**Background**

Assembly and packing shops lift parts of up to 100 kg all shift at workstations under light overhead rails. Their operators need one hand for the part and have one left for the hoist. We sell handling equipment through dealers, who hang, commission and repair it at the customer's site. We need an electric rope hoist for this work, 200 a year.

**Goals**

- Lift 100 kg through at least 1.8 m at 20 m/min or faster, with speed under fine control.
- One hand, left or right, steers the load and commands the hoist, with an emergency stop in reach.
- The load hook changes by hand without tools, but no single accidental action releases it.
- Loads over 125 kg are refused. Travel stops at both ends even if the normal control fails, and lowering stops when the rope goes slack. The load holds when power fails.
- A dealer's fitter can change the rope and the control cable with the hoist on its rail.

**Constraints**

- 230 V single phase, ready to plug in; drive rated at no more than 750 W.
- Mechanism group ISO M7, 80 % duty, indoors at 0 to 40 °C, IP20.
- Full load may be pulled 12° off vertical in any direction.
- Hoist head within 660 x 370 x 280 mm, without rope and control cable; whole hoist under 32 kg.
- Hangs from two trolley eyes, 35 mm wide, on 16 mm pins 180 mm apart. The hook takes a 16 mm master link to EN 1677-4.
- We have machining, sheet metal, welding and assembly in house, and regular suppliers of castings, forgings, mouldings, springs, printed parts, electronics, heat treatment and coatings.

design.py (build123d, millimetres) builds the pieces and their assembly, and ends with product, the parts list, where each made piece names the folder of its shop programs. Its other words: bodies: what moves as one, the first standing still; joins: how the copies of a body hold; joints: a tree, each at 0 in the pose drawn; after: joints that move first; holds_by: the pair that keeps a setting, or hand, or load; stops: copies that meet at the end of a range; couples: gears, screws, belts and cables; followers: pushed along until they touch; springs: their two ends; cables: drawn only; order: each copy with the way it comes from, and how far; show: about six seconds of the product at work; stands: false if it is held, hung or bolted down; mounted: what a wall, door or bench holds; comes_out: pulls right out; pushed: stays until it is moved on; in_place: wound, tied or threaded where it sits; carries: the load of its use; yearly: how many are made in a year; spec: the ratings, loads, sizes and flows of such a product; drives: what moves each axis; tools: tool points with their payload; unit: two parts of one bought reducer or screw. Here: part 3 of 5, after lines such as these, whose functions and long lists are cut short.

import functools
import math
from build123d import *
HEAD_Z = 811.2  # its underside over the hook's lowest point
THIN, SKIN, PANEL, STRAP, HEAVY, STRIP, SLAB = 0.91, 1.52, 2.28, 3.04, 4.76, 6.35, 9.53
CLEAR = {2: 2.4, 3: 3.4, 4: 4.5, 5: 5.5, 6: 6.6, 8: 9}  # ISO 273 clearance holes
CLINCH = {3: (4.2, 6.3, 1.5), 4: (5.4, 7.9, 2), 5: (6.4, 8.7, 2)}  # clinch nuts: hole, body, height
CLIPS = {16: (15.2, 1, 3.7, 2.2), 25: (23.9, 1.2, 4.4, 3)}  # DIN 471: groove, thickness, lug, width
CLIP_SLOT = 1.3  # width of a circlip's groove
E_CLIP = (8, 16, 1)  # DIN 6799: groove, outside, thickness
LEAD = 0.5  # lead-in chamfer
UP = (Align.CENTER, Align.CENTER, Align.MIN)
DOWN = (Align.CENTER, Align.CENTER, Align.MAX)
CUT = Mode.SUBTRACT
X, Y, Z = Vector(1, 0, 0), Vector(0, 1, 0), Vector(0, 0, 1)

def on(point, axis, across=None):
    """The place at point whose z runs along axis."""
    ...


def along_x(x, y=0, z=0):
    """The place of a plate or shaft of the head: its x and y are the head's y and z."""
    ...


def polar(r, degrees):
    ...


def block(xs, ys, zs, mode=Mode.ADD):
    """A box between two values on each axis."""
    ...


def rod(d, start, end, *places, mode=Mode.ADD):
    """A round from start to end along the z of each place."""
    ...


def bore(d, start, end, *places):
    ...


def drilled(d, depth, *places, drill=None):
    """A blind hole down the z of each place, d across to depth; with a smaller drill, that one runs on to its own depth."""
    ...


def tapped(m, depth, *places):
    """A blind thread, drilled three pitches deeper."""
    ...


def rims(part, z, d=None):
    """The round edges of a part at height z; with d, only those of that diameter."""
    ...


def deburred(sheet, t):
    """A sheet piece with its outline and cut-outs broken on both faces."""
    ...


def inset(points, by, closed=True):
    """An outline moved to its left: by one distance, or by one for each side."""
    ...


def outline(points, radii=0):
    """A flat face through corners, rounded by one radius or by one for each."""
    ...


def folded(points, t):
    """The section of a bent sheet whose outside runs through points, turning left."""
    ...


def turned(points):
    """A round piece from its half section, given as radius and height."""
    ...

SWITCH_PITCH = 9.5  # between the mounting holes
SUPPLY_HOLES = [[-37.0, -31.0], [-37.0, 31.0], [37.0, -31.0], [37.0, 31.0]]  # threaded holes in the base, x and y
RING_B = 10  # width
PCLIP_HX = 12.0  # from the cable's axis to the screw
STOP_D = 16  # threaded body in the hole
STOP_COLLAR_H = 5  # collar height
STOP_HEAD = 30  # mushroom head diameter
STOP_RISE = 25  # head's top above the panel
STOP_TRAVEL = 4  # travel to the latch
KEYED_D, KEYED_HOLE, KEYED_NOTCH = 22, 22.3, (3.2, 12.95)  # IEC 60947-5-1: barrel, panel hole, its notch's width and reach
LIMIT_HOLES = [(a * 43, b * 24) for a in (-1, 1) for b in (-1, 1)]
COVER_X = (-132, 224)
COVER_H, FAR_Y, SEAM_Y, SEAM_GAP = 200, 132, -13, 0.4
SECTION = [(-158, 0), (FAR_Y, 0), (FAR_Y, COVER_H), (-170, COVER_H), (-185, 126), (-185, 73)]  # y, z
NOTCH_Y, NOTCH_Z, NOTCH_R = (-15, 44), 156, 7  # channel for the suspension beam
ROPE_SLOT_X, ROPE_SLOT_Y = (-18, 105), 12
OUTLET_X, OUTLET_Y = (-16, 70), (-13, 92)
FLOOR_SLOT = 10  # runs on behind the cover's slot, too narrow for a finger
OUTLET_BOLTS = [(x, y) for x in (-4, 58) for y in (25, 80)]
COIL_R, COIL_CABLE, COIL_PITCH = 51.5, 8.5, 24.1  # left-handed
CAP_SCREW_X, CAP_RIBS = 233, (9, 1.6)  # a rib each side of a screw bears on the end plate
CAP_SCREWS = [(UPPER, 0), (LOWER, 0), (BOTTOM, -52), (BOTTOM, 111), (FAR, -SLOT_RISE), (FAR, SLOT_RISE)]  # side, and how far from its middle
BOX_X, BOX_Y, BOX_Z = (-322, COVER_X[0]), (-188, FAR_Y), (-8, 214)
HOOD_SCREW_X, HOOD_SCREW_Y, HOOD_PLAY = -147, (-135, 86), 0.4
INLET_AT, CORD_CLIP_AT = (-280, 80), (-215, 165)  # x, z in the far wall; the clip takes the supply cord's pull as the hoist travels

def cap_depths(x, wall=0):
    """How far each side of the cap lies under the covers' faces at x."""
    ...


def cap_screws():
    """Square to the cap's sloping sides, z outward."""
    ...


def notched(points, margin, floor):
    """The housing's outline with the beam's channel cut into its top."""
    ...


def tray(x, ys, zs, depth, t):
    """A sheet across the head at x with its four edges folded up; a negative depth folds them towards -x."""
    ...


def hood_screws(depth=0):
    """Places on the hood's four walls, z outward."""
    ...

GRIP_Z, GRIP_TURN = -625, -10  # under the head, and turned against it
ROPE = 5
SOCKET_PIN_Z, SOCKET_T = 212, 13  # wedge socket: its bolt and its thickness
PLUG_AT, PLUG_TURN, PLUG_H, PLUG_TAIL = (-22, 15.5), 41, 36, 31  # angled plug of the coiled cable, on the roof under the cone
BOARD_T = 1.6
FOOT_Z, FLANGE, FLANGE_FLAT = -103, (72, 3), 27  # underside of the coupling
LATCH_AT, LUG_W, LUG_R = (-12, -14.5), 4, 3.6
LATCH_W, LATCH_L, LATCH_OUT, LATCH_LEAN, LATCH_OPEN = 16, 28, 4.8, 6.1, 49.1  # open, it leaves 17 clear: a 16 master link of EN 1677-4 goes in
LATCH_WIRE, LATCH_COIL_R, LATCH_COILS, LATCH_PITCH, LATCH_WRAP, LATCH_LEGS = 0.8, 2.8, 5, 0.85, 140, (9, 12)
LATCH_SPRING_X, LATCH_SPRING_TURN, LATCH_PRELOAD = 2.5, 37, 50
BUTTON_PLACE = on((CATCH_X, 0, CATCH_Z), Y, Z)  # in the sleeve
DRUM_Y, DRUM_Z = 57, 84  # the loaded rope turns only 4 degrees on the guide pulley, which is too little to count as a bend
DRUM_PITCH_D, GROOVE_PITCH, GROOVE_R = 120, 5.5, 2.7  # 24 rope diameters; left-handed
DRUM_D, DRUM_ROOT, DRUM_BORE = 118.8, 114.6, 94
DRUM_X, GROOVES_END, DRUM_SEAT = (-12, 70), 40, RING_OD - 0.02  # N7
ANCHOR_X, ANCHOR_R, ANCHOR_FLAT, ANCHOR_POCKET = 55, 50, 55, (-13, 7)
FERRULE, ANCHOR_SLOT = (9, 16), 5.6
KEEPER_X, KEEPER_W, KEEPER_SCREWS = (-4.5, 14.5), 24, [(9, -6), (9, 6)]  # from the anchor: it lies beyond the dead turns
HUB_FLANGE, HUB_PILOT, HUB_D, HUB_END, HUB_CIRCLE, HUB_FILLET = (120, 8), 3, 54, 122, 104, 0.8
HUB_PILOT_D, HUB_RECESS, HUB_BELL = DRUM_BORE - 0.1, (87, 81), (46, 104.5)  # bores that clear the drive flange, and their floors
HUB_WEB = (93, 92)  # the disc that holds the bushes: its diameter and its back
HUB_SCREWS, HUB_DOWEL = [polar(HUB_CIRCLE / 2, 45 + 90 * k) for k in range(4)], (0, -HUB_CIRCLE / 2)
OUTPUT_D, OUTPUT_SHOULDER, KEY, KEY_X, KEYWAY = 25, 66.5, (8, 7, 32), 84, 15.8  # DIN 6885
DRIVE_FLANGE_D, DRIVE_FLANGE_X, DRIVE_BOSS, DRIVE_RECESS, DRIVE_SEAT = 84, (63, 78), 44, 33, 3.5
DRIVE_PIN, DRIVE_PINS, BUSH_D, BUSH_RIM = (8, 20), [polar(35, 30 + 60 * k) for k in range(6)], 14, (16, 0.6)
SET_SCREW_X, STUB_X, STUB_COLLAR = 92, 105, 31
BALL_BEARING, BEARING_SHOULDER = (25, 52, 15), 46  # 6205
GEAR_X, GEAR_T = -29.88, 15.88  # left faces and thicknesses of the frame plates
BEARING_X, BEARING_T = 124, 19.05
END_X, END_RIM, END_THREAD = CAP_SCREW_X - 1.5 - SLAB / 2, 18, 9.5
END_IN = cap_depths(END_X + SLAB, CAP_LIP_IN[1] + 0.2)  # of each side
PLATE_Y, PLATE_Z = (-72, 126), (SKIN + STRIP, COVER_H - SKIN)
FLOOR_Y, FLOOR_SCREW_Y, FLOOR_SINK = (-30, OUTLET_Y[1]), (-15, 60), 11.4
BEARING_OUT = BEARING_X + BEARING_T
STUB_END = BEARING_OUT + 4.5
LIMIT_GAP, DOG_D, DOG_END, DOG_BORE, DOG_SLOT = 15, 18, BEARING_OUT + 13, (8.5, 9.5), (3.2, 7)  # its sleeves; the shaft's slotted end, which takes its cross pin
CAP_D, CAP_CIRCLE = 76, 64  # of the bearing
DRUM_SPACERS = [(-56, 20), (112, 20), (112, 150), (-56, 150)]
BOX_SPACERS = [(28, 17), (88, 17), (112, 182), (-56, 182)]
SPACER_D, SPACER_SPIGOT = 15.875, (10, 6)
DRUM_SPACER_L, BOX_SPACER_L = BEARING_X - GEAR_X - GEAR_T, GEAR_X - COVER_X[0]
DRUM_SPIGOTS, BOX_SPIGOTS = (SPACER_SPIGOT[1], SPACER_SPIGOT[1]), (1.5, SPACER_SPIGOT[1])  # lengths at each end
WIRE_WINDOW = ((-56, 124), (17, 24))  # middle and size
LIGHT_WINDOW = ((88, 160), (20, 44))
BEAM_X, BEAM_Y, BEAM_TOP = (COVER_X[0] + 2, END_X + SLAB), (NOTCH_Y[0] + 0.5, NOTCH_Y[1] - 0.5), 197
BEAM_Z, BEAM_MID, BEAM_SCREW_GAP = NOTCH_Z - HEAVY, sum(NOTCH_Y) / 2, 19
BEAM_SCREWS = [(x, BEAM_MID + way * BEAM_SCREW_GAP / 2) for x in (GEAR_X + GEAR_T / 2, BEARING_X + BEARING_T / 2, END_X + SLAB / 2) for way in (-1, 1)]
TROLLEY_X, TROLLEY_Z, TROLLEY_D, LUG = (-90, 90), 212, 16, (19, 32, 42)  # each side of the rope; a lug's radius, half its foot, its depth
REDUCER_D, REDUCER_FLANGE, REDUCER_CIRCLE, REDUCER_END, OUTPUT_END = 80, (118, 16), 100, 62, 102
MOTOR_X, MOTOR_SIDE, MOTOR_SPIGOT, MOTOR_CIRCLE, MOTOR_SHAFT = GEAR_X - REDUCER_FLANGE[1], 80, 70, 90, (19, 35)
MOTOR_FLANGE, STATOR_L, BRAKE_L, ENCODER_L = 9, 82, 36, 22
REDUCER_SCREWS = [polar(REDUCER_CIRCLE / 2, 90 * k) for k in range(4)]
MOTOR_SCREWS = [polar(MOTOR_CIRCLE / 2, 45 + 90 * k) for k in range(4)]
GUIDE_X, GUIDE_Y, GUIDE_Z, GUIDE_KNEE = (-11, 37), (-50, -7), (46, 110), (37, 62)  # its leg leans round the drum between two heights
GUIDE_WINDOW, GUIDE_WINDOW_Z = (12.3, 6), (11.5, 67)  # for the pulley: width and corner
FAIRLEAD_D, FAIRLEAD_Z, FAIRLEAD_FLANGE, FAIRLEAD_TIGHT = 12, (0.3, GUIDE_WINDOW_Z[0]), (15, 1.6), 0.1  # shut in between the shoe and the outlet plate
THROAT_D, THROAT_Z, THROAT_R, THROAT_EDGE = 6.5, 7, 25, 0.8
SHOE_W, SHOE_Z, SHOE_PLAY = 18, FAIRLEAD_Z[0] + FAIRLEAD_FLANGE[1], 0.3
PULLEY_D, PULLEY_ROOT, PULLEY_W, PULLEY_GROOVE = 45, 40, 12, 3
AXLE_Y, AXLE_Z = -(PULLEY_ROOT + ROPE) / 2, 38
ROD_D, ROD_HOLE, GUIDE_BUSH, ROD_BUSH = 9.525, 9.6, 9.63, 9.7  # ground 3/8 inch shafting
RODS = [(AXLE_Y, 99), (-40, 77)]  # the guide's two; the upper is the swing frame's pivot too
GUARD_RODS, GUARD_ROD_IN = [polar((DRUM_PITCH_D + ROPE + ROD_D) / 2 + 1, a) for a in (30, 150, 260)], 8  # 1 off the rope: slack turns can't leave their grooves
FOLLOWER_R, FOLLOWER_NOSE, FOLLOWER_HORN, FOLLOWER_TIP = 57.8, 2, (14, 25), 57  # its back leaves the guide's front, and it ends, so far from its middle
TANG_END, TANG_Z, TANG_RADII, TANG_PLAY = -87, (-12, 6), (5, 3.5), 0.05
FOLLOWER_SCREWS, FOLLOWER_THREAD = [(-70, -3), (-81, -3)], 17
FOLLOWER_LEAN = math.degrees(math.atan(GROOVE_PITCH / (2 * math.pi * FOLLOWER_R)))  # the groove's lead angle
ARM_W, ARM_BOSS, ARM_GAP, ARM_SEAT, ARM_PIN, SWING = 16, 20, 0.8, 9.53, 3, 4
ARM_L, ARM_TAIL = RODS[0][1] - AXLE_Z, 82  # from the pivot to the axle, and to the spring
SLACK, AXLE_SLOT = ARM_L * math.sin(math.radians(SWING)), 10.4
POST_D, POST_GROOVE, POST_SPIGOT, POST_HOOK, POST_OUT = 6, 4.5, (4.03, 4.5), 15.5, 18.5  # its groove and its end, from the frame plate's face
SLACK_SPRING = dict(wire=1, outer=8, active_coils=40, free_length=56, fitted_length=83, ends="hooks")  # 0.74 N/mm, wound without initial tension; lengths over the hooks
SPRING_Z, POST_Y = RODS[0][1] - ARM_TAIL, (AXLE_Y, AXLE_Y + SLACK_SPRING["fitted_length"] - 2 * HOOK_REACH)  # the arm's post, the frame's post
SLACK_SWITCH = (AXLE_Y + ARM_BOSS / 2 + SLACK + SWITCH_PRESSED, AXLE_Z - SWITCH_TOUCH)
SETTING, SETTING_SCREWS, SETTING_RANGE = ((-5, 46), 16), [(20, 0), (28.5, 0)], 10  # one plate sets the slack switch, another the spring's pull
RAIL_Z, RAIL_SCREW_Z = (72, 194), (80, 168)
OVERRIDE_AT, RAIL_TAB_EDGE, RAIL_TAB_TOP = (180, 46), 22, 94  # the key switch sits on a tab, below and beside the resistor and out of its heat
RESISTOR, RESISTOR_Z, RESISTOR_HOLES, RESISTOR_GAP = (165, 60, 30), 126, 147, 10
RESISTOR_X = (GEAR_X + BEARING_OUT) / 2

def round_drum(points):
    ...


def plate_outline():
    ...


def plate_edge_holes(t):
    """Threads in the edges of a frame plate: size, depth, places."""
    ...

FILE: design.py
def plate_windows():
    with BuildSketch() as windows:
        for middle, size in (WIRE_WINDOW, LIGHT_WINDOW):
            with Locations(middle):
                RectangleRounded(*size, 7)
        with Locations((AXLE_Y + SLACK / 2, AXLE_Z + ARM_L * (1 - math.cos(math.radians(SWING))) / 2)):
            SlotOverall(SLACK + ROD_D + 0.1, AXLE_SLOT)
    return windows.sketch


def frame_plate(t, spacers):
    with BuildPart() as plate:
        extrude(plate_outline(), t, dir=Z)
        extrude(plate_windows(), t, dir=Z, mode=CUT)
        bore(SPACER_SPIGOT[0], 0, t, *spacers)
        bore(ROD_HOLE, 0, t, *RODS, *round_drum(GUARD_RODS))
        for m, depth, places in plate_edge_holes(t):
            tapped(m, depth, *places)
    return plate.part


def make_gear_plate():
    with BuildPart() as plate:
        add(frame_plate(GEAR_T, DRUM_SPACERS + BOX_SPACERS))
        bore(REDUCER_D + 0.02, 0, GEAR_T, (DRUM_Y, DRUM_Z))
        chamfer(rims(plate, 0, REDUCER_D + 0.02), LEAD)
        bore(8, 0, GEAR_T, *round_drum(REDUCER_SCREWS))
    return plate.part


BEARING_SCREWS = [polar(CAP_CIRCLE / 2, 90 + 120 * k) for k in range(3)]
SETTING_PLACES = [on((*SLACK_SWITCH, BEARING_T), Z, X), on((POST_Y[1], SPRING_Z, BEARING_T), Z, -X)]
SETTING_HOLES = [place * Pos(*p) for place in SETTING_PLACES for p in SETTING_SCREWS]
LIMIT_SEATS, LIMIT_THREAD = [Pos(*p, BEARING_T) for p in round_drum(LIMIT_HOLES)], 12.5
SLACK_PLACE = on((*SLACK_SWITCH, BEARING_T + HEAVY), Z, Y)


def make_bearing_plate():
    _, outer, width = BALL_BEARING
    with BuildPart() as plate:
        add(frame_plate(BEARING_T, DRUM_SPACERS))
        bore(BEARING_SHOULDER, 0, BEARING_T, (DRUM_Y, DRUM_Z))
        bore(outer, BEARING_T - width, BEARING_T, (DRUM_Y, DRUM_Z))  # H7
        chamfer(rims(plate, BEARING_T, outer), LEAD)
        bore(5, 0, BEARING_T, *round_drum(BEARING_SCREWS))
        tapped(4, 9, *SETTING_HOLES)
        tapped(4, LIMIT_THREAD, *LIMIT_SEATS)
    return plate.part


PLATE_MIDS = (GEAR_X + GEAR_T / 2, BEARING_X + BEARING_T / 2)
FLOOR_SCREWS = [on((x, y, 0), -Z) for x in PLATE_MIDS for y in FLOOR_SCREW_Y]


def floor_blank():
    with BuildPart() as plate:
        with BuildSketch():
            with Locations(((GEAR_X + BEARING_OUT) / 2, sum(FLOOR_Y) / 2)):
                RectangleRounded(BEARING_OUT - GEAR_X, FLOOR_Y[1] - FLOOR_Y[0], 6)
            with Locations(((OUTLET_X[0] + 2 + ROPE_SLOT_X[1]) / 2, 0)):
                SlotOverall(ROPE_SLOT_X[1] - OUTLET_X[0] - 2, FLOOR_SLOT, mode=CUT)
        extrude(amount=STRIP)
    return plate.part


def shoe_slot():
    with BuildSketch() as slot:
        with Locations((sum(OUTLET_X) / 2, 0)):
            RectangleRounded(OUTLET_X[1] - OUTLET_X[0], SHOE_W + SHOE_PLAY, 3.5)
    return slot.sketch


def make_floor_plate():
    """Under both frame plates: it leads the guide's shoe, holds the outlet plate and the far cover, and bears the drive's full pull on the buffer."""
    with BuildPart() as plate:
        add(floor_blank())
        extrude(shoe_slot(), STRIP, dir=Z, mode=CUT)
        bore(6, 0, STRIP, *OUTLET_BOLTS)
        bore(4, 0, STRIP, (0, COIL_R + PCLIP_HX))
        with Locations(*FLOOR_SCREWS):
            CounterSinkHole(CLEAR[5] / 2, FLOOR_SINK / 2, counter_sink_angle=90)
    return plate.part


def end_plate_holes():
    """Blind threads for the cap's screws, and threads through the ring for the beam's."""
    local = along_x(END_X).inverse()
    caps = [local * place * Pos(0, 0, cap_depths(CAP_SCREW_X)[side] - END_IN[side] + 0.6) for place, (side, _) in zip(cap_screws(), CAP_SCREWS)]
    return caps, [on((y, BEAM_Z, SLAB / 2), Y) for _, y in BEAM_SCREWS[4:]]


def make_end_plate():
    """A ring behind the cap's rim."""
    caps, beam = end_plate_holes()
    with BuildPart() as plate:
        extrude(outline(notched(inset(SECTION, END_IN), 1, BEAM_Z), 3), SLAB, dir=Z)
        extrude(outline(notched(inset(SECTION, [depth + END_RIM for depth in END_IN]), 1 + END_RIM, BEAM_Z - END_RIM), 5), SLAB, dir=Z, mode=CUT)
        tapped(5, END_THREAD + 1, *caps)
        bore(5, 0, -END_RIM - 1, *beam)
    return plate.part


def spacer(length, spigots):
    """A bar from z = 0 to length, with a spigot of these lengths at each end, tapped M6."""
    with BuildPart() as bar:
        rod(SPACER_D, 0, length)
        rod(SPACER_SPIGOT[0] - 0.02, -spigots[0], length + spigots[1])
        chamfer(rims(bar, -spigots[0]) + rims(bar, length + spigots[1]), LEAD)
        tapped(6, 16, on((0, 0, -spigots[0]), -Z), Pos(0, 0, length + spigots[1]))
    return bar.part


def make_drum_spacer():
    return spacer(DRUM_SPACER_L, DRUM_SPIGOTS)


def make_box_spacer():
    return spacer(BOX_SPACER_L, BOX_SPIGOTS)


def beam_as_cut():
    """A channel that lies in the frame plates' notches."""
    near, far = BEAM_Y
    with BuildPart() as beam:
        extrude(along_x(BEAM_X[0]) * folded([(near, BEAM_TOP), (near, BEAM_Z), (far, BEAM_Z), (far, BEAM_TOP)], HEAVY), BEAM_X[1] - BEAM_X[0], dir=X)
        bore(CLEAR[8], BEAM_Z, NOTCH_Z, *BEAM_SCREWS[:4])
        bore(CLEAR[5], BEAM_Z, NOTCH_Z, *BEAM_SCREWS[4:])
    return beam.part


def make_beam():
    return deburred(beam_as_cut(), HEAVY)


def make_lug():
    """Welded inside the beam's flanges; the trolley pin passes its origin."""
    r, half, foot = LUG
    with BuildPart() as lug:
        extrude(outline([(-half, -foot), (half, -foot), (r - 2, r), (2 - r, r)], [3, 3, r - 1, r - 1]), HEAVY, dir=Z)
        bore(TROLLEY_D + 0.5, 0, HEAVY)
    return lug.part


CLIP_END = 3.5  # from a groove's inner flank to the rod's end


def clipped_rod(d, span, groove, end=CLIP_END):
    """A rod along z with a clip's groove just outside 0 and span."""
    with BuildPart() as pin:
        rod(d, -end, span + end)
        chamfer(pin.edges().filter_by(GeomType.CIRCLE), LEAD)
        for low in (-CLIP_SLOT, span):
            bore(2 * d, low, low + CLIP_SLOT)
            rod(groove, low, low + CLIP_SLOT)
    return pin.part


TROLLEY_SPAN = BEAM_Y[1] - BEAM_Y[0] - 2 * HEAVY + 1
ROD_SPAN = BEARING_OUT - GEAR_X + 2 * ARM_GAP  # takes up the rolled plates' scatter
AXLE_SPAN = ROD_SPAN + 2 * SLAB + 0.6
PIVOT_L, PIVOT_PINS = AXLE_SPAN + 2, (AXLE_SPAN + 2 - ROD_SPAN - SLAB) / 2  # its cross holes from its ends
GUARD_SPAN = DRUM_SPACER_L - 2 * E_CLIP[2] - 0.6  # its clips lie inside the plates


def make_trolley_pin():
    return clipped_rod(TROLLEY_D, TROLLEY_SPAN, CLIPS[TROLLEY_D][0])


def make_guide_rod():
    return clipped_rod(ROD_D, ROD_SPAN, E_CLIP[0])


def make_guard_rod():
    return clipped_rod(ROD_D, GUARD_SPAN, E_CLIP[0], GUARD_ROD_IN)


def make_pivot_rod():
    with BuildPart() as pivot:
        rod(ROD_D, 0, PIVOT_L)
        chamfer(pivot.edges().filter_by(GeomType.CIRCLE), LEAD)
        bore(ARM_PIN, -ROD_D, ROD_D, *[along_x(0, 0, z) for z in (PIVOT_PINS, PIVOT_L - PIVOT_PINS)])
    return pivot.part


def make_pulley_axle():
    return clipped_rod(ROD_D, AXLE_SPAN, E_CLIP[0])


def groove_turn():
    """One turn of the rope's groove; it passes z = 0 on the side where the rope leaves."""
    r = DRUM_PITCH_D / 2 + GROOVE_R - ROPE / 2
    path = Edge.make_helix(GROOVE_PITCH, GROOVE_PITCH, r, lefthand=True).rotate(Axis.Z, 180)
    return Solid.sweep(Face(Wire.make_circle(GROOVE_R, Plane((-r, 0, 0), x_dir=-X, z_dir=Y))), Wire(path), is_frenet=True)


def make_drum():
    """Its axis is z; x and y are the head's y and z."""
    left, right = DRUM_X
    land, root = DRUM_D / 2, DRUM_ROOT / 2
    turn = groove_turn()
    with BuildPart() as drum:
        add(turned([(DRUM_SEAT / 2 + LEAD, left), (root, left), (land, left + land - root), (land, GROOVES_END), (root, GROOVES_END), (root, right), (DRUM_BORE / 2 + LEAD, right), (DRUM_BORE / 2, right - LEAD), (DRUM_BORE / 2, left + RING_B), (DRUM_SEAT / 2, left + RING_B), (DRUM_SEAT / 2, left + LEAD)]))
        for k in range(math.floor(left / GROOVE_PITCH), math.ceil(GROOVES_END / GROOVE_PITCH)):
            add(turn.moved(Pos(0, 0, k * GROOVE_PITCH)), mode=CUT)
        block((-root, root), (ANCHOR_FLAT, land), (ANCHOR_X + KEEPER_X[0] - 0.5, right), CUT)
        block((-root, 0), (ANCHOR_R - ROPE / 2 - 0.2, land), (ANCHOR_X - ANCHOR_SLOT / 2, ANCHOR_X + ANCHOR_SLOT / 2), CUT)
        with BuildSketch(on((sum(ANCHOR_POCKET) / 2, land, ANCHOR_X), Y, X)):
            RectangleRounded(ANCHOR_POCKET[1] - ANCHOR_POCKET[0], FERRULE[0] + 0.6, ANCHOR_SLOT / 2)
        extrude(amount=-16, mode=CUT)
        bore(4, DRUM_BORE / 2 - 2, land, *[on((across, 0, ANCHOR_X + along), Y) for along, across in KEEPER_SCREWS])
        tapped(5, 12, *[(*p, right) for p in HUB_SCREWS])
        drilled(5, 9, (*HUB_DOWEL, right))
    return drum.part


def make_ferrule():
    with BuildPart() as ferrule:
        rod(FERRULE[0], 0, FERRULE[1])
        chamfer(ferrule.edges().filter_by(GeomType.CIRCLE), 1.2)
        bore(ROPE, 0, FERRULE[1])
    return ferrule.part


def make_rope_keeper():
    with BuildPart() as keeper:
        with BuildSketch():
            with Locations((sum(KEEPER_X) / 2, 0)):
                RectangleRounded(KEEPER_X[1] - KEEPER_X[0], KEEPER_W, 3)
        extrude(amount=STRAP)
        bore(CLEAR[4], 0, STRAP, *KEEPER_SCREWS)
    return keeper.part


def make_drive_flange():
    """Keyed to the reducer's shaft, against its shoulder."""
    front, back = DRIVE_FLANGE_X
    with BuildPart() as flange:
        rod(DRIVE_FLANGE_D, front, back)
        rod(DRIVE_BOSS, back, OUTPUT_END)
        fillet(rims(flange, back, DRIVE_BOSS), HUB_FILLET)
        bore(DRIVE_RECESS, front, OUTPUT_SHOULDER)
        bore(OUTPUT_D, front, OUTPUT_END)  # H7
        chamfer(rims(flange, OUTPUT_SHOULDER, OUTPUT_D) + rims(flange, OUTPUT_END, DRIVE_BOSS), LEAD)
        block((0, KEYWAY), (-KEY[0] / 2, KEY[0] / 2), (front, OUTPUT_END), CUT)
        bore(DRIVE_PIN[0], back - DRIVE_SEAT, back, *DRIVE_PINS)
        bore(SHOULDER_THREAD[0], front, back, *DRIVE_PINS)
        bore(6, 0, DRIVE_BOSS, along_x(0, 0, SET_SCREW_X))
    return flange.part


def make_drive_bush():
    """z = 0 is the underside of its rim."""
    with BuildPart() as bush:
        rod(BUSH_RIM[0], -BUSH_RIM[1], 0)
        rod(BUSH_D + 0.1, 0, HUB_WEB[1] - HUB_RECESS[1])
        bore(DRIVE_PIN[0], -BUSH_RIM[1], DRIVE_PIN[1])
    return bush.part


def make_drum_hub():
    """A bell over the drive flange, from the drum to its shaft."""
    face = DRUM_X[1]
    front = face - HUB_PILOT
    with BuildPart() as hub:
        rod(HUB_PILOT_D, front, face)
        rod(HUB_FLANGE[0], face, face + HUB_FLANGE[1])
        rod(HUB_WEB[0], face, HUB_WEB[1])
        rod(HUB_D, face, HUB_END)
        fillet(rims(hub, face + HUB_FLANGE[1], HUB_WEB[0]) + rims(hub, HUB_WEB[1], HUB_D), HUB_FILLET)
        for d, floor in (HUB_RECESS, HUB_BELL, (OUTPUT_D, HUB_END)):
            bore(d, front, floor)
        chamfer(rims(hub, front, HUB_PILOT_D) + rims(hub, HUB_RECESS[1], HUB_BELL[0]) + rims(hub, HUB_END), LEAD)
        bore(CLEAR[5], face, HUB_END, *HUB_SCREWS)
        bore(5, face, HUB_END, HUB_DOWEL)
        bore(BUSH_D, HUB_RECESS[1], HUB_WEB[1], *DRIVE_PINS)
    return hub.part


def make_drum_shaft():
    d, _, width = BALL_BEARING
    with BuildPart() as shaft:
        rod(OUTPUT_D + 0.04, STUB_X, HUB_END)  # pressed into the hub
        rod(STUB_COLLAR, HUB_END, BEARING_OUT - width)
        rod(d + 0.01, HUB_END, STUB_END)  # k6
        rod(DOG_D, STUB_END, DOG_END)
        chamfer(rims(shaft, STUB_X) + rims(shaft, STUB_END, d + 0.01) + rims(shaft, DOG_END), 1)
        bore(2 * d, BEARING_OUT, BEARING_OUT + CLIP_SLOT)
        rod(CLIPS[d][0], BEARING_OUT, BEARING_OUT + CLIP_SLOT)
        drilled(*DOG_BORE, (0, 0, DOG_END))
        chamfer(rims(shaft, DOG_END, DOG_BORE[0]), LEAD)
        block((-DOG_D, DOG_D), (-DOG_SLOT[0] / 2, DOG_SLOT[0] / 2), (DOG_END - DOG_SLOT[1], DOG_END), CUT)
    return shaft.part


def make_bearing_cap():
    with BuildPart() as cap:
        rod(CAP_D, 0, STRAP)
        bore(BEARING_SHOULDER, 0, STRAP)
        bore(CLEAR[5], 0, STRAP, *BEARING_SCREWS)
    return cap.part


FOLLOWER_PLACE = Pos(-GROOVE_PITCH, DRUM_Y, DRUM_Z) * Rot(0, FOLLOWER_LEAN, 0) * along_x(-HEAVY / 2)
FOLLOWER_SEAT = FOLLOWER_PLACE * Pos(0, 0, HEAVY)
FOLLOWER_BACK, FOLLOWER_DEEP = GUIDE_Y[1] - DRUM_Y, 8.5  # it bears on the guide's front; its pocket, from just over the guide's face
FOLLOWER_HOLES = [FOLLOWER_SEAT * Pos(*p) * Rot(180, 0, 0) for p in FOLLOWER_SCREWS]


def guide_outline():
    (back, front), (low, top), half = GUIDE_Y, GUIDE_Z, SHOE_W / 2
    return outline([(back + 12, low), (-half, low), (-half, SHOE_Z), (half, SHOE_Z), (half, GUIDE_KNEE[0]), (front, GUIDE_KNEE[1]), (front, top), (back, top), (back, low + 16)], [4, 7, 1, 1, 10, 12, 6, 6, 6])


def guide_window():
    (wide, corner), (floor, roof) = GUIDE_WINDOW, GUIDE_WINDOW_Z
    with BuildSketch(on((0, GUIDE_Y[0], (floor + roof) / 2), -Y, X)) as window:
        RectangleRounded(wide, roof - floor, corner)
    return window.sketch

def tang_pocket():
    """Open to the guide's front, with room for the tang's fillets."""
    end, low, high, (corner, mouth) = TANG_END - TANG_PLAY, TANG_Z[0] - TANG_PLAY, TANG_Z[1] + TANG_PLAY, TANG_RADII
    flare, clear = corner + mouth + 0.5, FOLLOWER_BACK + 2 * corner + 1
    half = lambda z, way: [(end, z), (FOLLOWER_BACK, z), (FOLLOWER_BACK, z + way * flare), (clear, z + way * flare)]
    radii = [corner, mouth, corner, corner]
    return FOLLOWER_SEAT * outline(half(low, -1) + half(high, 1)[::-1], radii + radii[::-1])


def make_rope_guide():
    """Slides on two rods and in the floor plate; its window shifts the pulley along with the rope."""
    with BuildPart() as guide:
        extrude(along_x(GUIDE_X[0]) * guide_outline(), GUIDE_X[1] - GUIDE_X[0], dir=X)
        bore(GUIDE_BUSH, *GUIDE_X, *[along_x(0, *p) for p in RODS])
        extrude(guide_window(), SHOE_W / 2 - GUIDE_Y[0], dir=Y, mode=CUT)
        extrude(tang_pocket(), FOLLOWER_DEEP, dir=-FOLLOWER_SEAT.z_axis.direction, mode=CUT)
        tapped(5, FOLLOWER_THREAD, *FOLLOWER_HOLES)
        bore(FAIRLEAD_D, SHOE_Z, GUIDE_WINDOW_Z[0] + GUIDE_WINDOW[1])
    return guide.part


def follower_outline():
    (low, high), (knee, tip), (corner, neck), back = TANG_Z, FOLLOWER_HORN, TANG_RADII, FOLLOWER_BACK
    with BuildSketch() as blade:
        add(outline([(TANG_END, low), (back + 1, low), (-FOLLOWER_TIP, -tip), (0, -tip), (0, tip), (-FOLLOWER_TIP, tip), (back, knee), (back, high), (TANG_END, high)], [corner, neck, 2, 0, 0, 2, 2, neck, corner]))
        Circle(FOLLOWER_R, mode=CUT)
    return blade.sketch


def make_follower():
    with BuildPart() as blade:
        extrude(follower_outline(), HEAVY, dir=Z)
        with BuildSketch(Plane.XZ):  # its edge is rounded to the groove
            Rectangle(FOLLOWER_R + FOLLOWER_NOSE, HEAVY, align=(Align.MIN, Align.MIN))
            with Locations((FOLLOWER_R, 0)):
                RectangleRounded(4 * FOLLOWER_NOSE, HEAVY, FOLLOWER_NOSE, align=(Align.MIN, Align.MIN), mode=CUT)
        revolve(axis=Axis.Z, mode=CUT)
        bore(CLEAR[5], 0, HEAVY, *FOLLOWER_SCREWS)
    return blade.part


def make_fairlead():
    (low, top), r, flange = FAIRLEAD_Z, (FAIRLEAD_D + FAIRLEAD_TIGHT) / 2, FAIRLEAD_FLANGE[0] / 2
    with BuildPart() as eye:
        with BuildSketch(Plane.XZ):
            add(outline([(0, low), (flange, low), (flange, SHOE_Z), (r, SHOE_Z), (r, top - LEAD), (r - LEAD, top), (0, top)]))
            with Locations((THROAT_D / 2 + THROAT_R, THROAT_Z)):
                Circle(THROAT_R, mode=Mode.INTERSECT)
        revolve(axis=Axis.Z)
        fillet([min(rims(eye, z), key=lambda rim: rim.radius) for z in FAIRLEAD_Z], THROAT_EDGE)
    return eye.part


def make_guide_pulley():
    with BuildPart() as pulley:
        rod(PULLEY_D, -PULLEY_W / 2, PULLEY_W / 2)
        bore(ROD_BUSH, -PULLEY_W, PULLEY_W)
        Torus(PULLEY_ROOT / 2 + PULLEY_GROOVE, PULLEY_GROOVE, mode=CUT)
    return pulley.part


def make_swing_arm():
    """Hangs along -y from its pivot; its boss strikes the slack switch."""
    with BuildPart() as arm:
        with BuildSketch():
            SlotCenterPoint((0, -ARM_TAIL / 2), (0, 0), ARM_W)
            with Locations((0, -ARM_L)):
                Circle(ARM_BOSS / 2)
        extrude(amount=SLAB)
        for d, reach in ((ARM_SEAT, 0), (ROD_HOLE, ARM_L), (round(POST_SPIGOT[0]), ARM_TAIL)):
            bore(d, 0, SLAB, (0, -reach))
        bore(ARM_PIN, -ARM_W, ARM_W, along_x(0, 0, SLAB / 2))
    return arm.part


def make_setting_plate():
    """Takes the slack switch or the spring's post, and is clamped anywhere along its slot."""
    (back, front), wide = SETTING
    (first, _), (second, _) = SETTING_SCREWS
    with BuildPart() as plate:
        with BuildSketch():
            with Locations(((back + front) / 2, 0)):
                RectangleRounded(front - back, wide, 2)
            SlotCenterPoint(((first + second) / 2, 0), (second + SETTING_RANGE, 0), 5, mode=CUT)
        extrude(amount=HEAVY)
        bore(round(POST_SPIGOT[0]), 0, HEAVY)
        bore(2, 0, HEAVY, (0, -SWITCH_PITCH / 2), (0, SWITCH_PITCH / 2))
    return plate.part


def spring_post(shoulder):
    """z = 0 is the frame plate's face."""
    spigot, long = POST_SPIGOT
    with BuildPart() as post:
        rod(spigot, shoulder - long, shoulder)
        rod(POST_D, shoulder, POST_OUT)
        chamfer(rims(post, shoulder - long) + rims(post, POST_OUT), LEAD)
        bore(2 * POST_D, POST_HOOK - CLIP_SLOT / 2, POST_HOOK + CLIP_SLOT / 2)
        rod(POST_GROOVE, shoulder, POST_OUT - LEAD)
    return post.part


def make_frame_post():
    return spring_post(HEAVY)


def make_arm_post():
    return spring_post(ARM_GAP + SLAB)


def make_slack_spring():
    wire, outer, long = (SLACK_SPRING[size] for size in ("wire", "outer", "fitted_length"))
    r = (outer - wire) / 2
    with BuildPart() as spring:
        add(ring(outer, outer - 2 * wire, outer, long - outer))
        with Locations(*[on((0, 0, z), Y) for z in (outer / 2, long - outer / 2)]):
            Torus(r, wire / 2)
        for low in (outer / 2, long - outer):
            rod(wire - 0.1, low, low + outer / 2, (-r, 0))
    return spring.part


RAIL_PLACE = on((0, PLATE_Y[0], 0), -Y, X)  # its x and y are the head's x and z
RAIL_SCREWS = [(x, z) for x in PLATE_MIDS for z in RAIL_SCREW_Z]
RESISTOR_SCREWS = [(RESISTOR_X + way * RESISTOR_HOLES / 2, RESISTOR_Z) for way in (-1, 1)]
OVERRIDE_PLACE = Pos(*OVERRIDE_AT, HEAVY) * Rot(0, 0, 90)


def make_switch_rail():
    """Carries the braking resistor on sleeves, under the near cover's slots, and the override's key switch on a tab beyond the bearing plate."""
    wide, reach = KEYED_NOTCH
    low, top = RAIL_Z
    end, foot = OVERRIDE_AT[0] + RAIL_TAB_EDGE, OVERRIDE_AT[1] - RAIL_TAB_EDGE
    with BuildPart() as rail:
        with BuildSketch():
            add(outline([(GEAR_X, low), (BEARING_X, low), (BEARING_X, foot), (end, foot), (end, RAIL_TAB_TOP), (BEARING_OUT, RAIL_TAB_TOP), (BEARING_OUT, top), (GEAR_X, top)], 5))
            with Locations(OVERRIDE_AT):
                Circle(KEYED_HOLE / 2, mode=CUT)
                Rectangle(reach, wide, align=(Align.MAX, Align.CENTER), mode=CUT)
        extrude(amount=HEAVY)
        bore(CLEAR[5], 0, HEAVY, *RAIL_SCREWS)
        bore(4, 0, HEAVY, *RESISTOR_SCREWS)
    return rail.part


CLAMP_SCREW = along_x(4, 13, MOTOR_X + 10)  # draws the input's hub onto the motor's shaft


def make_reducer_housing():
    """Two planetary stages in a ground case; z = 0 is the head's x = 0."""
    with BuildPart() as housing:
        rod(REDUCER_FLANGE[0], MOTOR_X, GEAR_X)
        rod(REDUCER_D, GEAR_X, REDUCER_END)
        chamfer(rims(housing, REDUCER_END), 1)
        bore(MOTOR_SPIGOT + 0.03, MOTOR_X, MOTOR_X + 4)
        bore(42, MOTOR_X, 0)
        bore(64, -6, REDUCER_END - 18)
        bore(OUTPUT_D + 5.1, 0, REDUCER_END)
        bore(CLEAR[8], MOTOR_X, GEAR_X, *REDUCER_SCREWS)
        bore(6, MOTOR_X, MOTOR_X + 13, *MOTOR_SCREWS)
        bore(7.5, 0, REDUCER_FLANGE[0], CLAMP_SCREW)
    return housing.part


def make_reducer_input():
    with BuildPart() as sun:
        rod(36, MOTOR_X + 5, -7)
        rod(12, -7, 14)
        bore(MOTOR_SHAFT[0], MOTOR_X, MOTOR_X + MOTOR_SHAFT[1] + 1)
        block((-0.6, 0.6), (0, 20), (MOTOR_X, MOTOR_X + MOTOR_SHAFT[1]), CUT)
        bore(7.5, 0, 20, CLAMP_SCREW)
        bore(CLEAR[4], -4, 0, CLAMP_SCREW)
        bore(4, -20, -4, CLAMP_SCREW)
    return sun.part


def make_reducer_output():
    """The planet carriers and the keyed shaft."""
    with BuildPart() as output:
        rod(60, 15, 20)
        rod(60, 36, REDUCER_END - 18.2)
        for low, high in ((-4, 15), (20, 36)):
            rod(24, low, high, *[polar(19, 120 * k + 60 * (low > 0)) for k in range(3)])
        rod(OUTPUT_D + 5, 36, OUTPUT_SHOULDER)
        rod(OUTPUT_D - 0.01, 36, OUTPUT_END)
        chamfer(rims(output, OUTPUT_END), 1)
        with BuildSketch(on((OUTPUT_D / 2 - 4, 0, KEY_X), X, Z)):
            SlotOverall(KEY[2], KEY[0] - 0.02)  # P9
        extrude(amount=KEY[1], mode=CUT)
    return output.part


def make_key():
    with BuildPart() as key:
        with BuildSketch():
            SlotOverall(KEY[2], KEY[0])
        extrude(amount=KEY[1])
    return key.part


def motor_case(low, high):
    with BuildSketch(Plane.XY.offset(low)) as case:
        Rectangle(MOTOR_SIDE, MOTOR_SIDE)
        chamfer(case.vertices(), 25)
    extrude(case.sketch, high - low)


def make_motor_stator():
    """z = 0 is the flange's face, and the motor lies behind it."""
    with BuildPart() as stator:
        with BuildSketch():
            RectangleRounded(MOTOR_SIDE, MOTOR_SIDE, 7)
        extrude(amount=-MOTOR_FLANGE)
        motor_case(-STATOR_L, -MOTOR_FLANGE)
        rod(MOTOR_SPIGOT, 0, 3)
        bore(44, 8 - STATOR_L, -14)
        bore(20.1, -STATOR_L, 3)
        bore(CLEAR[6], -MOTOR_FLANGE, 0, *MOTOR_SCREWS)
    return stator.part


def make_motor_rotor():
    with BuildPart() as rotor:
        rod(MOTOR_SHAFT[0], 3, MOTOR_SHAFT[1])
        rod(20, -STATOR_L, 3)
        rod(42.5, 14 - STATOR_L, -20)
        rod(14, -STATOR_L - BRAKE_L - 8, 0)
        rod(60, -STATOR_L - 7, -STATOR_L - 2)  # brake disc
        chamfer(rims(rotor, MOTOR_SHAFT[1]), 1)
    return rotor.part


MOTOR_PLUGS = [(-17, -STATOR_L - 24), (17, -STATOR_L - 24)]  # power, brake: across, along


def make_motor_brake():
    end = -STATOR_L - BRAKE_L
    with BuildPart() as brake:
        motor_case(end, -STATOR_L)
        bore(62, -STATOR_L - 7.2, -STATOR_L)
        bore(15, end, -STATOR_L)
        for x, z in MOTOR_PLUGS:
            block((x - 8, x + 8), (MOTOR_SIDE / 2 - 12, MOTOR_SIDE / 2 + 14), (z - 11, z + 11))
    return brake.part


def make_motor_encoder():
    start = -STATOR_L - BRAKE_L
    with BuildPart() as encoder:
        rod(72, start - ENCODER_L, start)
        fillet(rims(encoder, start - ENCODER_L), 4)
        bore(15, start - 9, start)
        rod(14, start - ENCODER_L - 10, start - ENCODER_L, (0, -18))
    return encoder.part


def ball_bearing_ring(inner):
    d, outer, width = BALL_BEARING
    with BuildPart() as ring:
        rod(33.6 if inner else outer, 0, width)
        bore(d if inner else 33.8, 0, width)
        if not inner:
            for z in (0, width):  # the seals lie back from the ring
                bore(45, z - 0.5, z + 0.5)
    return ring.part


# ---------------------------------------------------------------- control box
BULKHEAD_X, BULKHEAD_FLANGE = COVER_X[0] - PANEL, 28  # its inner face
MOTOR_WINDOW = ((DRUM_Y - 43, DRUM_Y + 43), (41, 141))
BUSHINGS, BUSHING_HOLE = [(-3, 128), (-158, 135)], 16  # switch leads, resistor lead
HEAD_SOCKET_AT, SOCKET_HOLE = (-3, 100), 16.3  # the coiled cable plugs in here, behind the near cover
DRIVE, DRIVE_AT, DRIVE_HOLES, DRIVE_EAR, DRIVE_PLUG = (55, 160, 135), (-108, 102), 173, 3, 10
DRIVE_PORTS = dict(mains=170, resistor=148, motor=126, stop=100, signals=75, encoder=45)  # heights
CHASSIS_Y, CHASSIS_END, CHASSIS_Z, CHASSIS_SCREWS = (-74, -48), -258, (8, 172), [(-64, 30), (-64, 150)]
LOGIC, LOGIC_HOLES, STANDOFF_H = (96, 62), (86, 52), 10
LOGIC_PORTS = dict(supply=(30, -24), grip=(2, -24), switches=(-41, 0), relay=(12, 24), drive=(41, 0), brake=(-14, 24), fan=(-27, 24))
DIN_AT, DIN_L, DIN_HOLES, DIN = (54, 171), 56, 42, (35, 27, 7.5, 1)  # EN 60715 rail: brim, crown, depth, wall
RELAY, END_CLAMP = (99, 22.5, 114), (48, 9.5, 35)  # the rail stands upright, so a clamp holds the relay from each side
FILTER, FILTER_AT, FILTER_HOLES, FILTER_EAR, FILTER_PORTS = (46, 46, 29), (INLET_AT[0], 155), 61, 1, (-15, 15)


def in_box(y, z, depth=0):
    """A place on the bulkhead's inner face, its z into the box and its x along the head's -y."""
    return on((BULKHEAD_X - depth, y, z), -X, -Y)


def on_chassis(x, z, rise=0):
    return on((x, CHASSIS_Y[1] + rise, z), Y, -X)


SUPPLY_PLACE, LOGIC_PLACE = on_chassis(-198, 53), on_chassis(-200, 135, STANDOFF_H - PANEL)
FILTER_PLACE = on((FILTER_AT[0], FAR_Y - SKIN, FILTER_AT[1]), -Y, X)
FILTER_STUDS = [on((FILTER_AT[0], FAR_Y, FILTER_AT[1] + way * FILTER_HOLES / 2), -Y) for way in (-1, 1)]
EARTHS = [  # a stud for each end of each earth wire: its sheet, that one's thickness, and its place, with x along the wire
    ("Hood", SKIN, on((-280, FAR_Y, 25), -Y, -X)),
    ("Hood", SKIN, on((-255, FAR_Y, 25), -Y, X)),
    ("Bulkhead", PANEL, on((COVER_X[0], 112, 60), -X, Z)),
    ("Bulkhead", PANEL, on((BULKHEAD_X, -120, 170), X, -Z)),
    ("Near cover", SKIN, on((-112, -100, COVER_H), -Z, -Y)),
    ("Bulkhead", PANEL, on((BULKHEAD_X, 112, 120), X, -Z)),
    ("Far cover", SKIN, on((-70, FAR_Y, 120), -Y, -Z)),
]
DRIVE_SCREWS = [(DRIVE_AT[0], DRIVE_AT[1] + way * DRIVE_HOLES / 2) for way in (-1, 1)]
DIN_SCREWS = [(DIN_AT[0], DIN_AT[1] + way * DIN_HOLES / 2) for way in (-1, 1)]
LOGIC_SCREWS = [(a * LOGIC_HOLES[0] / 2, b * LOGIC_HOLES[1] / 2) for a in (-1, 1) for b in (-1, 1)]


def earth_studs(sheet):
    return [place for name, _, place in EARTHS if name == sheet]


def make_bulkhead():
    gap = SKIN + HOOD_PLAY
    with BuildPart() as bulkhead:
        add(tray(COVER_X[0], (BOX_Y[0] + gap, BOX_Y[1] - gap), (BOX_Z[0] + gap, BOX_Z[1] - gap), -BULKHEAD_FLANGE, PANEL))
        with BuildSketch(in_box(*[sum(span) / 2 for span in MOTOR_WINDOW])):
            RectangleRounded(*[high - low for low, high in MOTOR_WINDOW], 5)
        extrude(amount=-PANEL, mode=CUT)
        for d, points in ((SPACER_SPIGOT[0] + 0.2, BOX_SPACERS), (BUSHING_HOLE, BUSHINGS), (SOCKET_HOLE, [HEAD_SOCKET_AT]), (CLINCH[5][0], DRIVE_SCREWS), (CLINCH[4][0], CHASSIS_SCREWS + DIN_SCREWS)):
            bore(d, 0, -PANEL, *[in_box(*p) for p in points])
        bore(CLINCH[5][0], 0, -PANEL, *hood_screws(gap))
        bore(4, 0, PANEL, *earth_studs("Bulkhead"))
    return bulkhead.part


def make_chassis():
    """An angle on the bulkhead for the supply and the logic board."""
    with BuildPart() as chassis:
        extrude(Pos(0, 0, CHASSIS_Z[0]) * folded([(BULKHEAD_X, CHASSIS_Y[0]), (BULKHEAD_X, CHASSIS_Y[1]), (CHASSIS_END, CHASSIS_Y[1])], PANEL), CHASSIS_Z[1] - CHASSIS_Z[0], dir=Z)
        bore(CLEAR[4], 0, PANEL, *[in_box(*p) for p in CHASSIS_SCREWS])
        bore(CLEAR[3], 0, -PANEL, *[SUPPLY_PLACE * Pos(*p) for p in SUPPLY_HOLES])
        bore(CLINCH[3][0], 0, -STANDOFF_H, *[LOGIC_PLACE * Pos(*p) for p in LOGIC_SCREWS])
    return chassis.part


def make_logic_board():
    with BuildPart() as board:
        Box(*LOGIC, BOARD_T, align=UP)
        bore(3.2, 0, BOARD_T, *LOGIC_SCREWS)
    return board.part


def make_servo_drive():
    """Its heat sink stands in the fan's stream; its plugs are on the front."""
    w, h, deep = DRIVE
    with BuildPart() as drive:
        Box(w, h, deep, align=UP)
        Box(w - 15, DRIVE_HOLES + 11, DRIVE_EAR, align=UP)
        bore(CLEAR[5], 0, DRIVE_EAR, (0, -DRIVE_HOLES / 2), (0, DRIVE_HOLES / 2))
        with Locations(*[(w / 2, 0, z) for z in range(15, deep - 15, 10)]):
            Box(24, h, 7, mode=CUT)
        with Locations(*[(0, z - DRIVE_AT[1], deep) for z in DRIVE_PORTS.values()]):
            Box(14, 18, DRIVE_PLUG, align=UP)
    return drive.part


def make_din_rail():
    brim, crown, deep, t = DIN
    half = [(crown / 2, 0), (crown / 2, deep - t), (brim / 2, deep - t), (brim / 2, deep), (crown / 2 - t, deep), (crown / 2 - t, t)]
    with BuildPart() as rail:
        extrude(Plane.XZ * outline(half + [(-x, z) for x, z in half[::-1]]), DIN_L / 2, both=True)
        bore(CLEAR[4], 0, t, (0, -DIN_HOLES / 2), (0, DIN_HOLES / 2))
    return rail.part


def rail_unit(long, wide, deep):
    """A block whose foot hooks behind the rail's brims."""
    brim, _, foot, t = DIN
    with BuildPart() as unit:
        block((-long / 2, long / 2), (-wide / 2, wide / 2), (foot - 3, deep))
        block((-brim / 2 - 0.1, brim / 2 + 0.1), (-wide, wide), (foot - t - 0.1, foot), CUT)
        block((-brim / 2 + 0.7, brim / 2 - 0.7), (-wide, wide), (0, foot), CUT)
    return unit.part


def make_safety_relay():
    long, wide, deep = RELAY
    with BuildPart() as relay:
        add(rail_unit(*RELAY))
        for way in (-1, 1):
            block((way * (long / 2 - 14), way * long), (-wide, wide), (deep - 6, deep), CUT)
    return relay.part


def make_end_clamp():
    """Its screw, down a well, draws its foot tight on the rail."""
    deep = END_CLAMP[2]
    with BuildPart() as clamp:
        add(rail_unit(*END_CLAMP))
        chamfer(clamp.edges().filter_by(Axis.Y).group_by(Axis.Z)[-1], 8)
        bore(6, deep - 8, deep)
        block((-3, 3), (-0.5, 0.5), (deep - 9.5, deep - 8), CUT)
    return clamp.part


def make_mains_filter():
    with BuildPart() as can:
        Box(*FILTER, align=UP)
        fillet(can.edges().filter_by(Axis.Z), 3)
        Box(20, FILTER_HOLES + 10, FILTER_EAR, align=UP)
        bore(CLEAR[4], 0, FILTER_EAR, (0, -FILTER_HOLES / 2), (0, FILTER_HOLES / 2))
        with Locations(*[(0, y, FILTER[2]) for y in FILTER_PORTS]):
            Box(36, 9, 6, align=UP)
    return can.part


def make_resistor():
    long, wide, high = RESISTOR
    with BuildPart() as resistor:
        Box(long, wide, 2, align=UP)
        Box(long - 30, wide, high, align=UP)
        with Locations(*[(0, y, high) for y in range(-24, 25, 6)]):
            Box(long, 3, 4, mode=CUT)
        bore(CLEAR[4], 0, 2, (-RESISTOR_HOLES / 2, 0), (RESISTOR_HOLES / 2, 0))
    return resistor.part


def make_bushing():
    with BuildPart() as bushing:
        add(turned([(6.5, 1.6), (9.5, 1.6), (9.5, 0), (7.9, 0), (7.9, -PANEL - 0.1), (8.4, -PANEL - 0.1), (7.5, -8), (6.5, -8)]))
        with PolarLocations(0, 2, 0, 180):
            with Locations((0, 0, -1)):
                Box(20, 1.5, 8, align=DOWN, mode=CUT)
    return bushing.part


def make_panel_socket():
    """M12 socket, eight poles, A-coded, for a 16 mm hole."""
    with BuildPart() as socket:
        rod(19, 0, 4)
        rod(12, 4, 14)
        rod(16, -9, 0)
    return socket.part


def make_socket_nut():
    return nut_blank(19, 5, 16)


def make_angled_plug():
    """Angled: its cable leaves along x."""
    with BuildPart() as plug:
        rod(15, 4, PLUG_H + 7)
        chamfer(rims(plug, PLUG_H + 7), 2)
        rod(11, 0, PLUG_TAIL, along_x(0, 0, PLUG_H))
        bore(12, 4, 14)
    return plug.part


def make_stop_head():
    """A fluted cone on the button's stem."""
    foot, rim = STOP_COLLAR_H + STOP_TRAVEL, STOP_HEAD / 2
    with BuildPart() as head:
        add(turned([(0, foot), (rim - 1, foot), (rim, foot + 1), (rim, foot + 4), (7.5, STOP_RISE - 1), (5.5, STOP_RISE), (0, STOP_RISE)]))
        bore(3, foot, STOP_RISE, *[polar(rim + 0.7, 30 * k) for k in range(12)])
        rod(0.82 * STOP_D, STOP_COLLAR_H - 0.8, foot)
    return head.part


def latch_coil(way):
    """It winds from the lug along z (1), or against it (-1)."""
    coil = Edge.make_helix(LATCH_PITCH, LATCH_PITCH * (LATCH_COILS + LATCH_WRAP / 360), LATCH_COIL_R)
    return coil if way > 0 else coil.mirror(Plane.XY)


def latch_leg(end, way=1):
    """The tip of the leg on the hook (0) or on the latch (1)."""
    return latch_coil(way) @ end + Vector(*polar(LATCH_LEGS[end] * (2 * end - 1), 90 + end * LATCH_WRAP))


def make_latch_spring():
    coil = latch_coil(1)
    with BuildPart() as spring:
        with BuildSketch(Plane(latch_leg(0), z_dir=Y)):
            Circle(LATCH_WIRE / 2)
        sweep(path=Wire([Edge.make_line(latch_leg(0), coil @ 0), coil, Edge.make_line(coil @ 1, latch_leg(1))]))
    return spring.part


def make_left_latch_spring():
    with BuildPart() as spring:
        mirror(make_latch_spring(), Plane.XY)
    return spring.part


# ---------------------------------------------------------------- standard parts
HEADS = {  # head's diameter and height, by standard and thread
    "ISO4762": {4: (7, 4), 5: (8.5, 5), 6: (10, 6), 8: (13, 8)},
    "ISO7380": {4: (7.6, 2.2), 5: (9.5, 2.75)},
    "ISO7045": {2: (4, 1.6), 3: (5.6, 2.4)},
    "ISO10642": {3: (6.7, 1.86), 5: (11.2, 3.1)},
    "TAPPING": {2.9: (5.5, 2.4), 3.5: (6.6, 2.9)},
}
KEYS = {"ISO4762": {4: 3, 5: 4, 6: 5, 8: 6}, "ISO7380": {4: 2.5, 5: 3}, "ISO10642": {3: 2, 5: 3}}  # hexagon sockets
NUTS = {"ISO10511": {4: (7, 3.2, 5), 8: (13, 6.8, 9.2)}}  # across flats, hexagon's height, height
FLANGE_BOLT = (10, 6.6, 14.2, 1.1)  # DIN 6921 M6: across flats, height, flange, its edge
SHOULDER_THREAD, SHOULDER_NECK, SHOULDER_RELIEF, SHOULDER_HEAD = (6, 11), (4.58, 2.6), (7.5, 2), (13, 5.5, 4)  # ISO 7379, 8: diameters and lengths; its socket


def screw(kind, d, length):
    head, high = HEADS[kind][d]
    r, tip = head / 2, (0.8 * d, 0.1 * d) if kind == "TAPPING" else (0.12 * d, 0.38 * d)
    shank = [(0, -length), (tip[1], -length), (d / 2, tip[0] - length)]
    crown = {
        "ISO4762": [(d / 2, 0), (r, 0), (r, 0.9 * high), (r - 0.1 * high, high), (0, high)],
        "ISO10642": [(d / 2, -high), (r, 0), (0, 0)],
        "ISO7380": [(d / 2, 0), (r, 0), (r, 0.2 * high), (0.78 * r, 0.68 * high), (0.45 * r, high), (0, high)],
    }.get(kind, [(d / 2, 0), (r, 0), (r, 0.55 * high), (0.65 * r, high), (0, high)])
    with BuildPart() as piece:
        add(turned(shank + crown))
        with BuildSketch(Plane.XY.offset(crown[-1][1])):
            if kind in KEYS:
                RegularPolygon(KEYS[kind][d] / 2, 6, major_radius=False)
            else:
                Rectangle(r, d / 5)
                Rectangle(d / 5, r)
        extrude(amount=-0.55 * high, mode=CUT)
    return piece.part


def hexagon_blank(flats, high):
    with BuildPart() as hexagon:
        Cylinder(0.578 * flats, high, align=UP)
        chamfer(hexagon.faces().sort_by(Axis.Z)[-1].edges(), 0.05 * flats)
        with BuildSketch():
            RegularPolygon(flats / 2, 6, major_radius=False)
        extrude(amount=high, mode=Mode.INTERSECT)
    return hexagon.part


def nut_blank(flats, high, d):
    with BuildPart() as nut:
        add(hexagon_blank(flats, high))
        bore(d, 0, high)
    return nut.part


def flange_bolt(length):
    flats, high, flange, edge = FLANGE_BOLT
    with BuildPart() as bolt:
        add(hexagon_blank(flats, high))
        add(turned([(0, -length), (2.3, -length), (3, 1 - length), (3, 0), (flange / 2, 0), (flange / 2, edge), (flats / 2 - 0.1, edge + 0.9), (0, edge + 0.9)]))
    return bolt.part


def shoulder_screw(d, length):
    """z = 0 is the end of its shoulder."""
    (m, long), (neck, run_out), (relief, wide), (head, high, key) = SHOULDER_THREAD, SHOULDER_NECK, SHOULDER_RELIEF, SHOULDER_HEAD
    with BuildPart() as piece:
        for across, low, top in ((m, -long, -run_out), (neck, -run_out, 0), (d, 0, length - wide), (relief, length - wide, length), (head, length, length + high)):
            rod(across, low, top)
        chamfer(rims(piece, -long) + rims(piece, length + high), LEAD)
        chamfer(rims(piece, 0, d), 0.25)
        with BuildSketch(Plane.XY.offset(length + high)):
            RegularPolygon(key / 2, 6, major_radius=False)
        extrude(amount=-0.6 * high, mode=CUT)
    return piece.part


def circlip(d):
    groove, t, lug, width = CLIPS[d]
    r, across = groove / 2, 0.12 * d + lug / 2
    with BuildPart() as ring:
        with BuildSketch():
            with Locations((0, 0.2 * width)):
                Circle(r + 0.8 * width)
            Rectangle(2 * across + lug, r + lug, align=(Align.CENTER, Align.MAX))
            Circle(r + lug, mode=Mode.INTERSECT)
            Circle(r, mode=CUT)
            Rectangle(2 * across - lug, r + 2 * lug, align=(Align.CENTER, Align.MAX), mode=CUT)
        extrude(amount=t)
        bore(0.45 * lug, 0, t, *[(way * across, -math.sqrt((r + lug / 2) ** 2 - across**2)) for way in (-1, 1)])
    return ring.part


def e_clip():
    groove, outside, t = E_CLIP
    with BuildPart() as clip:
        rod(outside, 0, t)
        bore(groove, 0, t)
        block((0, outside), (-0.42 * groove, 0.42 * groove), (0, t), CUT)
    return clip.part


def pin(d, length, hollow=0):
    with BuildPart() as piece:
        rod(d, 0, length)
        chamfer(piece.edges().filter_by(GeomType.CIRCLE), 0.1 * d if hollow or d > 6 else LEAD)
        if hollow:
            bore(hollow, 0, length)
            block((0, d), (-d / 16, d / 16), (0, length), CUT)
    return piece.part


def set_screw(d, length):
    with BuildPart() as piece:
        rod(d, -length, 0)
        chamfer(rims(piece, -length), 0.1 * d)
        with BuildSketch():
            RegularPolygon(d / 4, 6, major_radius=False)
        extrude(amount=-0.4 * d, mode=CUT)
    return piece.part


def rivet(d, grip):
    head = [(d / 2, 0), (0.88 * d, 0), (0.68 * d, 0.34 * d), (0.36 * d, 0.54 * d), (0, 0.6 * d)]
    return turned([(r, -grip - z) for r, z in head[::-1]] + head)


def ring(outer, inner, low, high):
    with BuildPart() as piece:
        rod(outer, low, high)
        bore(inner, low, high)
    return piece.part


@functools.cache
def standard_part(size):
    """A part from its short name, such as ISO4762 M4x12."""
    kind, numbers = size.split()
    d, *rest = [float(n) for n in numbers.lstrip("M").split("x")]
    if kind in HEADS:
        return screw(kind, d, *rest)
    if kind in NUTS:
        flats, hexagon, high = NUTS[kind][d]
        return nut_blank(flats, hexagon, d) + ([ring(0.9 * flats, d, hexagon, high)] if high > hexagon else [])
    return {
        "DIN6921": lambda: flange_bolt(*rest),
        "DIN471": lambda: circlip(d),
        "DIN6799": e_clip,
        "ISO2338": lambda: pin(d, *rest),
        "ISO7379": lambda: shoulder_screw(d, *rest),
        "ISO8752": lambda: pin(d, *rest, 0.6 * d),
        "CLINCH": lambda: ring(CLINCH[d][0], d, -0.9, 0) + ring(CLINCH[d][1], d, 0, CLINCH[d][2]),
        "STANDOFF": lambda: ring(CLINCH[d][0], d, 0, *rest),
        "STUD": lambda: pin(d, *rest),
        "ISO4026": lambda: set_screw(d, *rest),
        "RIVET": lambda: rivet(d, *rest),
        "MAGNET": lambda: Solid.make_cylinder(d / 2, *rest),
        "BALL": lambda: Solid.make_sphere(d / 2),
    }[kind]()


# ---------------------------------------------------------------- where the pieces stand
HEAD = Pos(0, 0, HEAD_Z)
GRIP = HEAD * Pos(0, 0, GRIP_Z) * Rot(0, 0, GRIP_TURN)
AXIS = HEAD * along_x(0, DRUM_Y, DRUM_Z)  # of drum, reducer and motor
MOTOR = AXIS * Pos(0, 0, MOTOR_X)
GEAR_PLATE, BEARING_PLATE, END_PLATE = (HEAD * along_x(x) for x in (GEAR_X, BEARING_X, END_X))
RAIL = HEAD * RAIL_PLACE
COUPLING = GRIP * Pos(0, 0, FOOT_Z)
HOOK = COUPLING * Pos(0, 0, -1)
LATCH = HOOK * Pos(0, *LATCH_AT) * Rot(LATCH_LEAN, 0, 0)
LATCH_SPRINGS = {way: LATCH * along_x(way * LATCH_SPRING_X) * Rot(0, 0, LATCH_SPRING_TURN) for way in (1, -1)}
SLEEVE = COUPLING * Pos(0, 0, FLANGE[1])
BUTTON = SLEEVE * BUTTON_PLACE
WEDGE_SOCKET = GRIP * on((0, 0, SOCKET_PIN_Z), -Y, X)
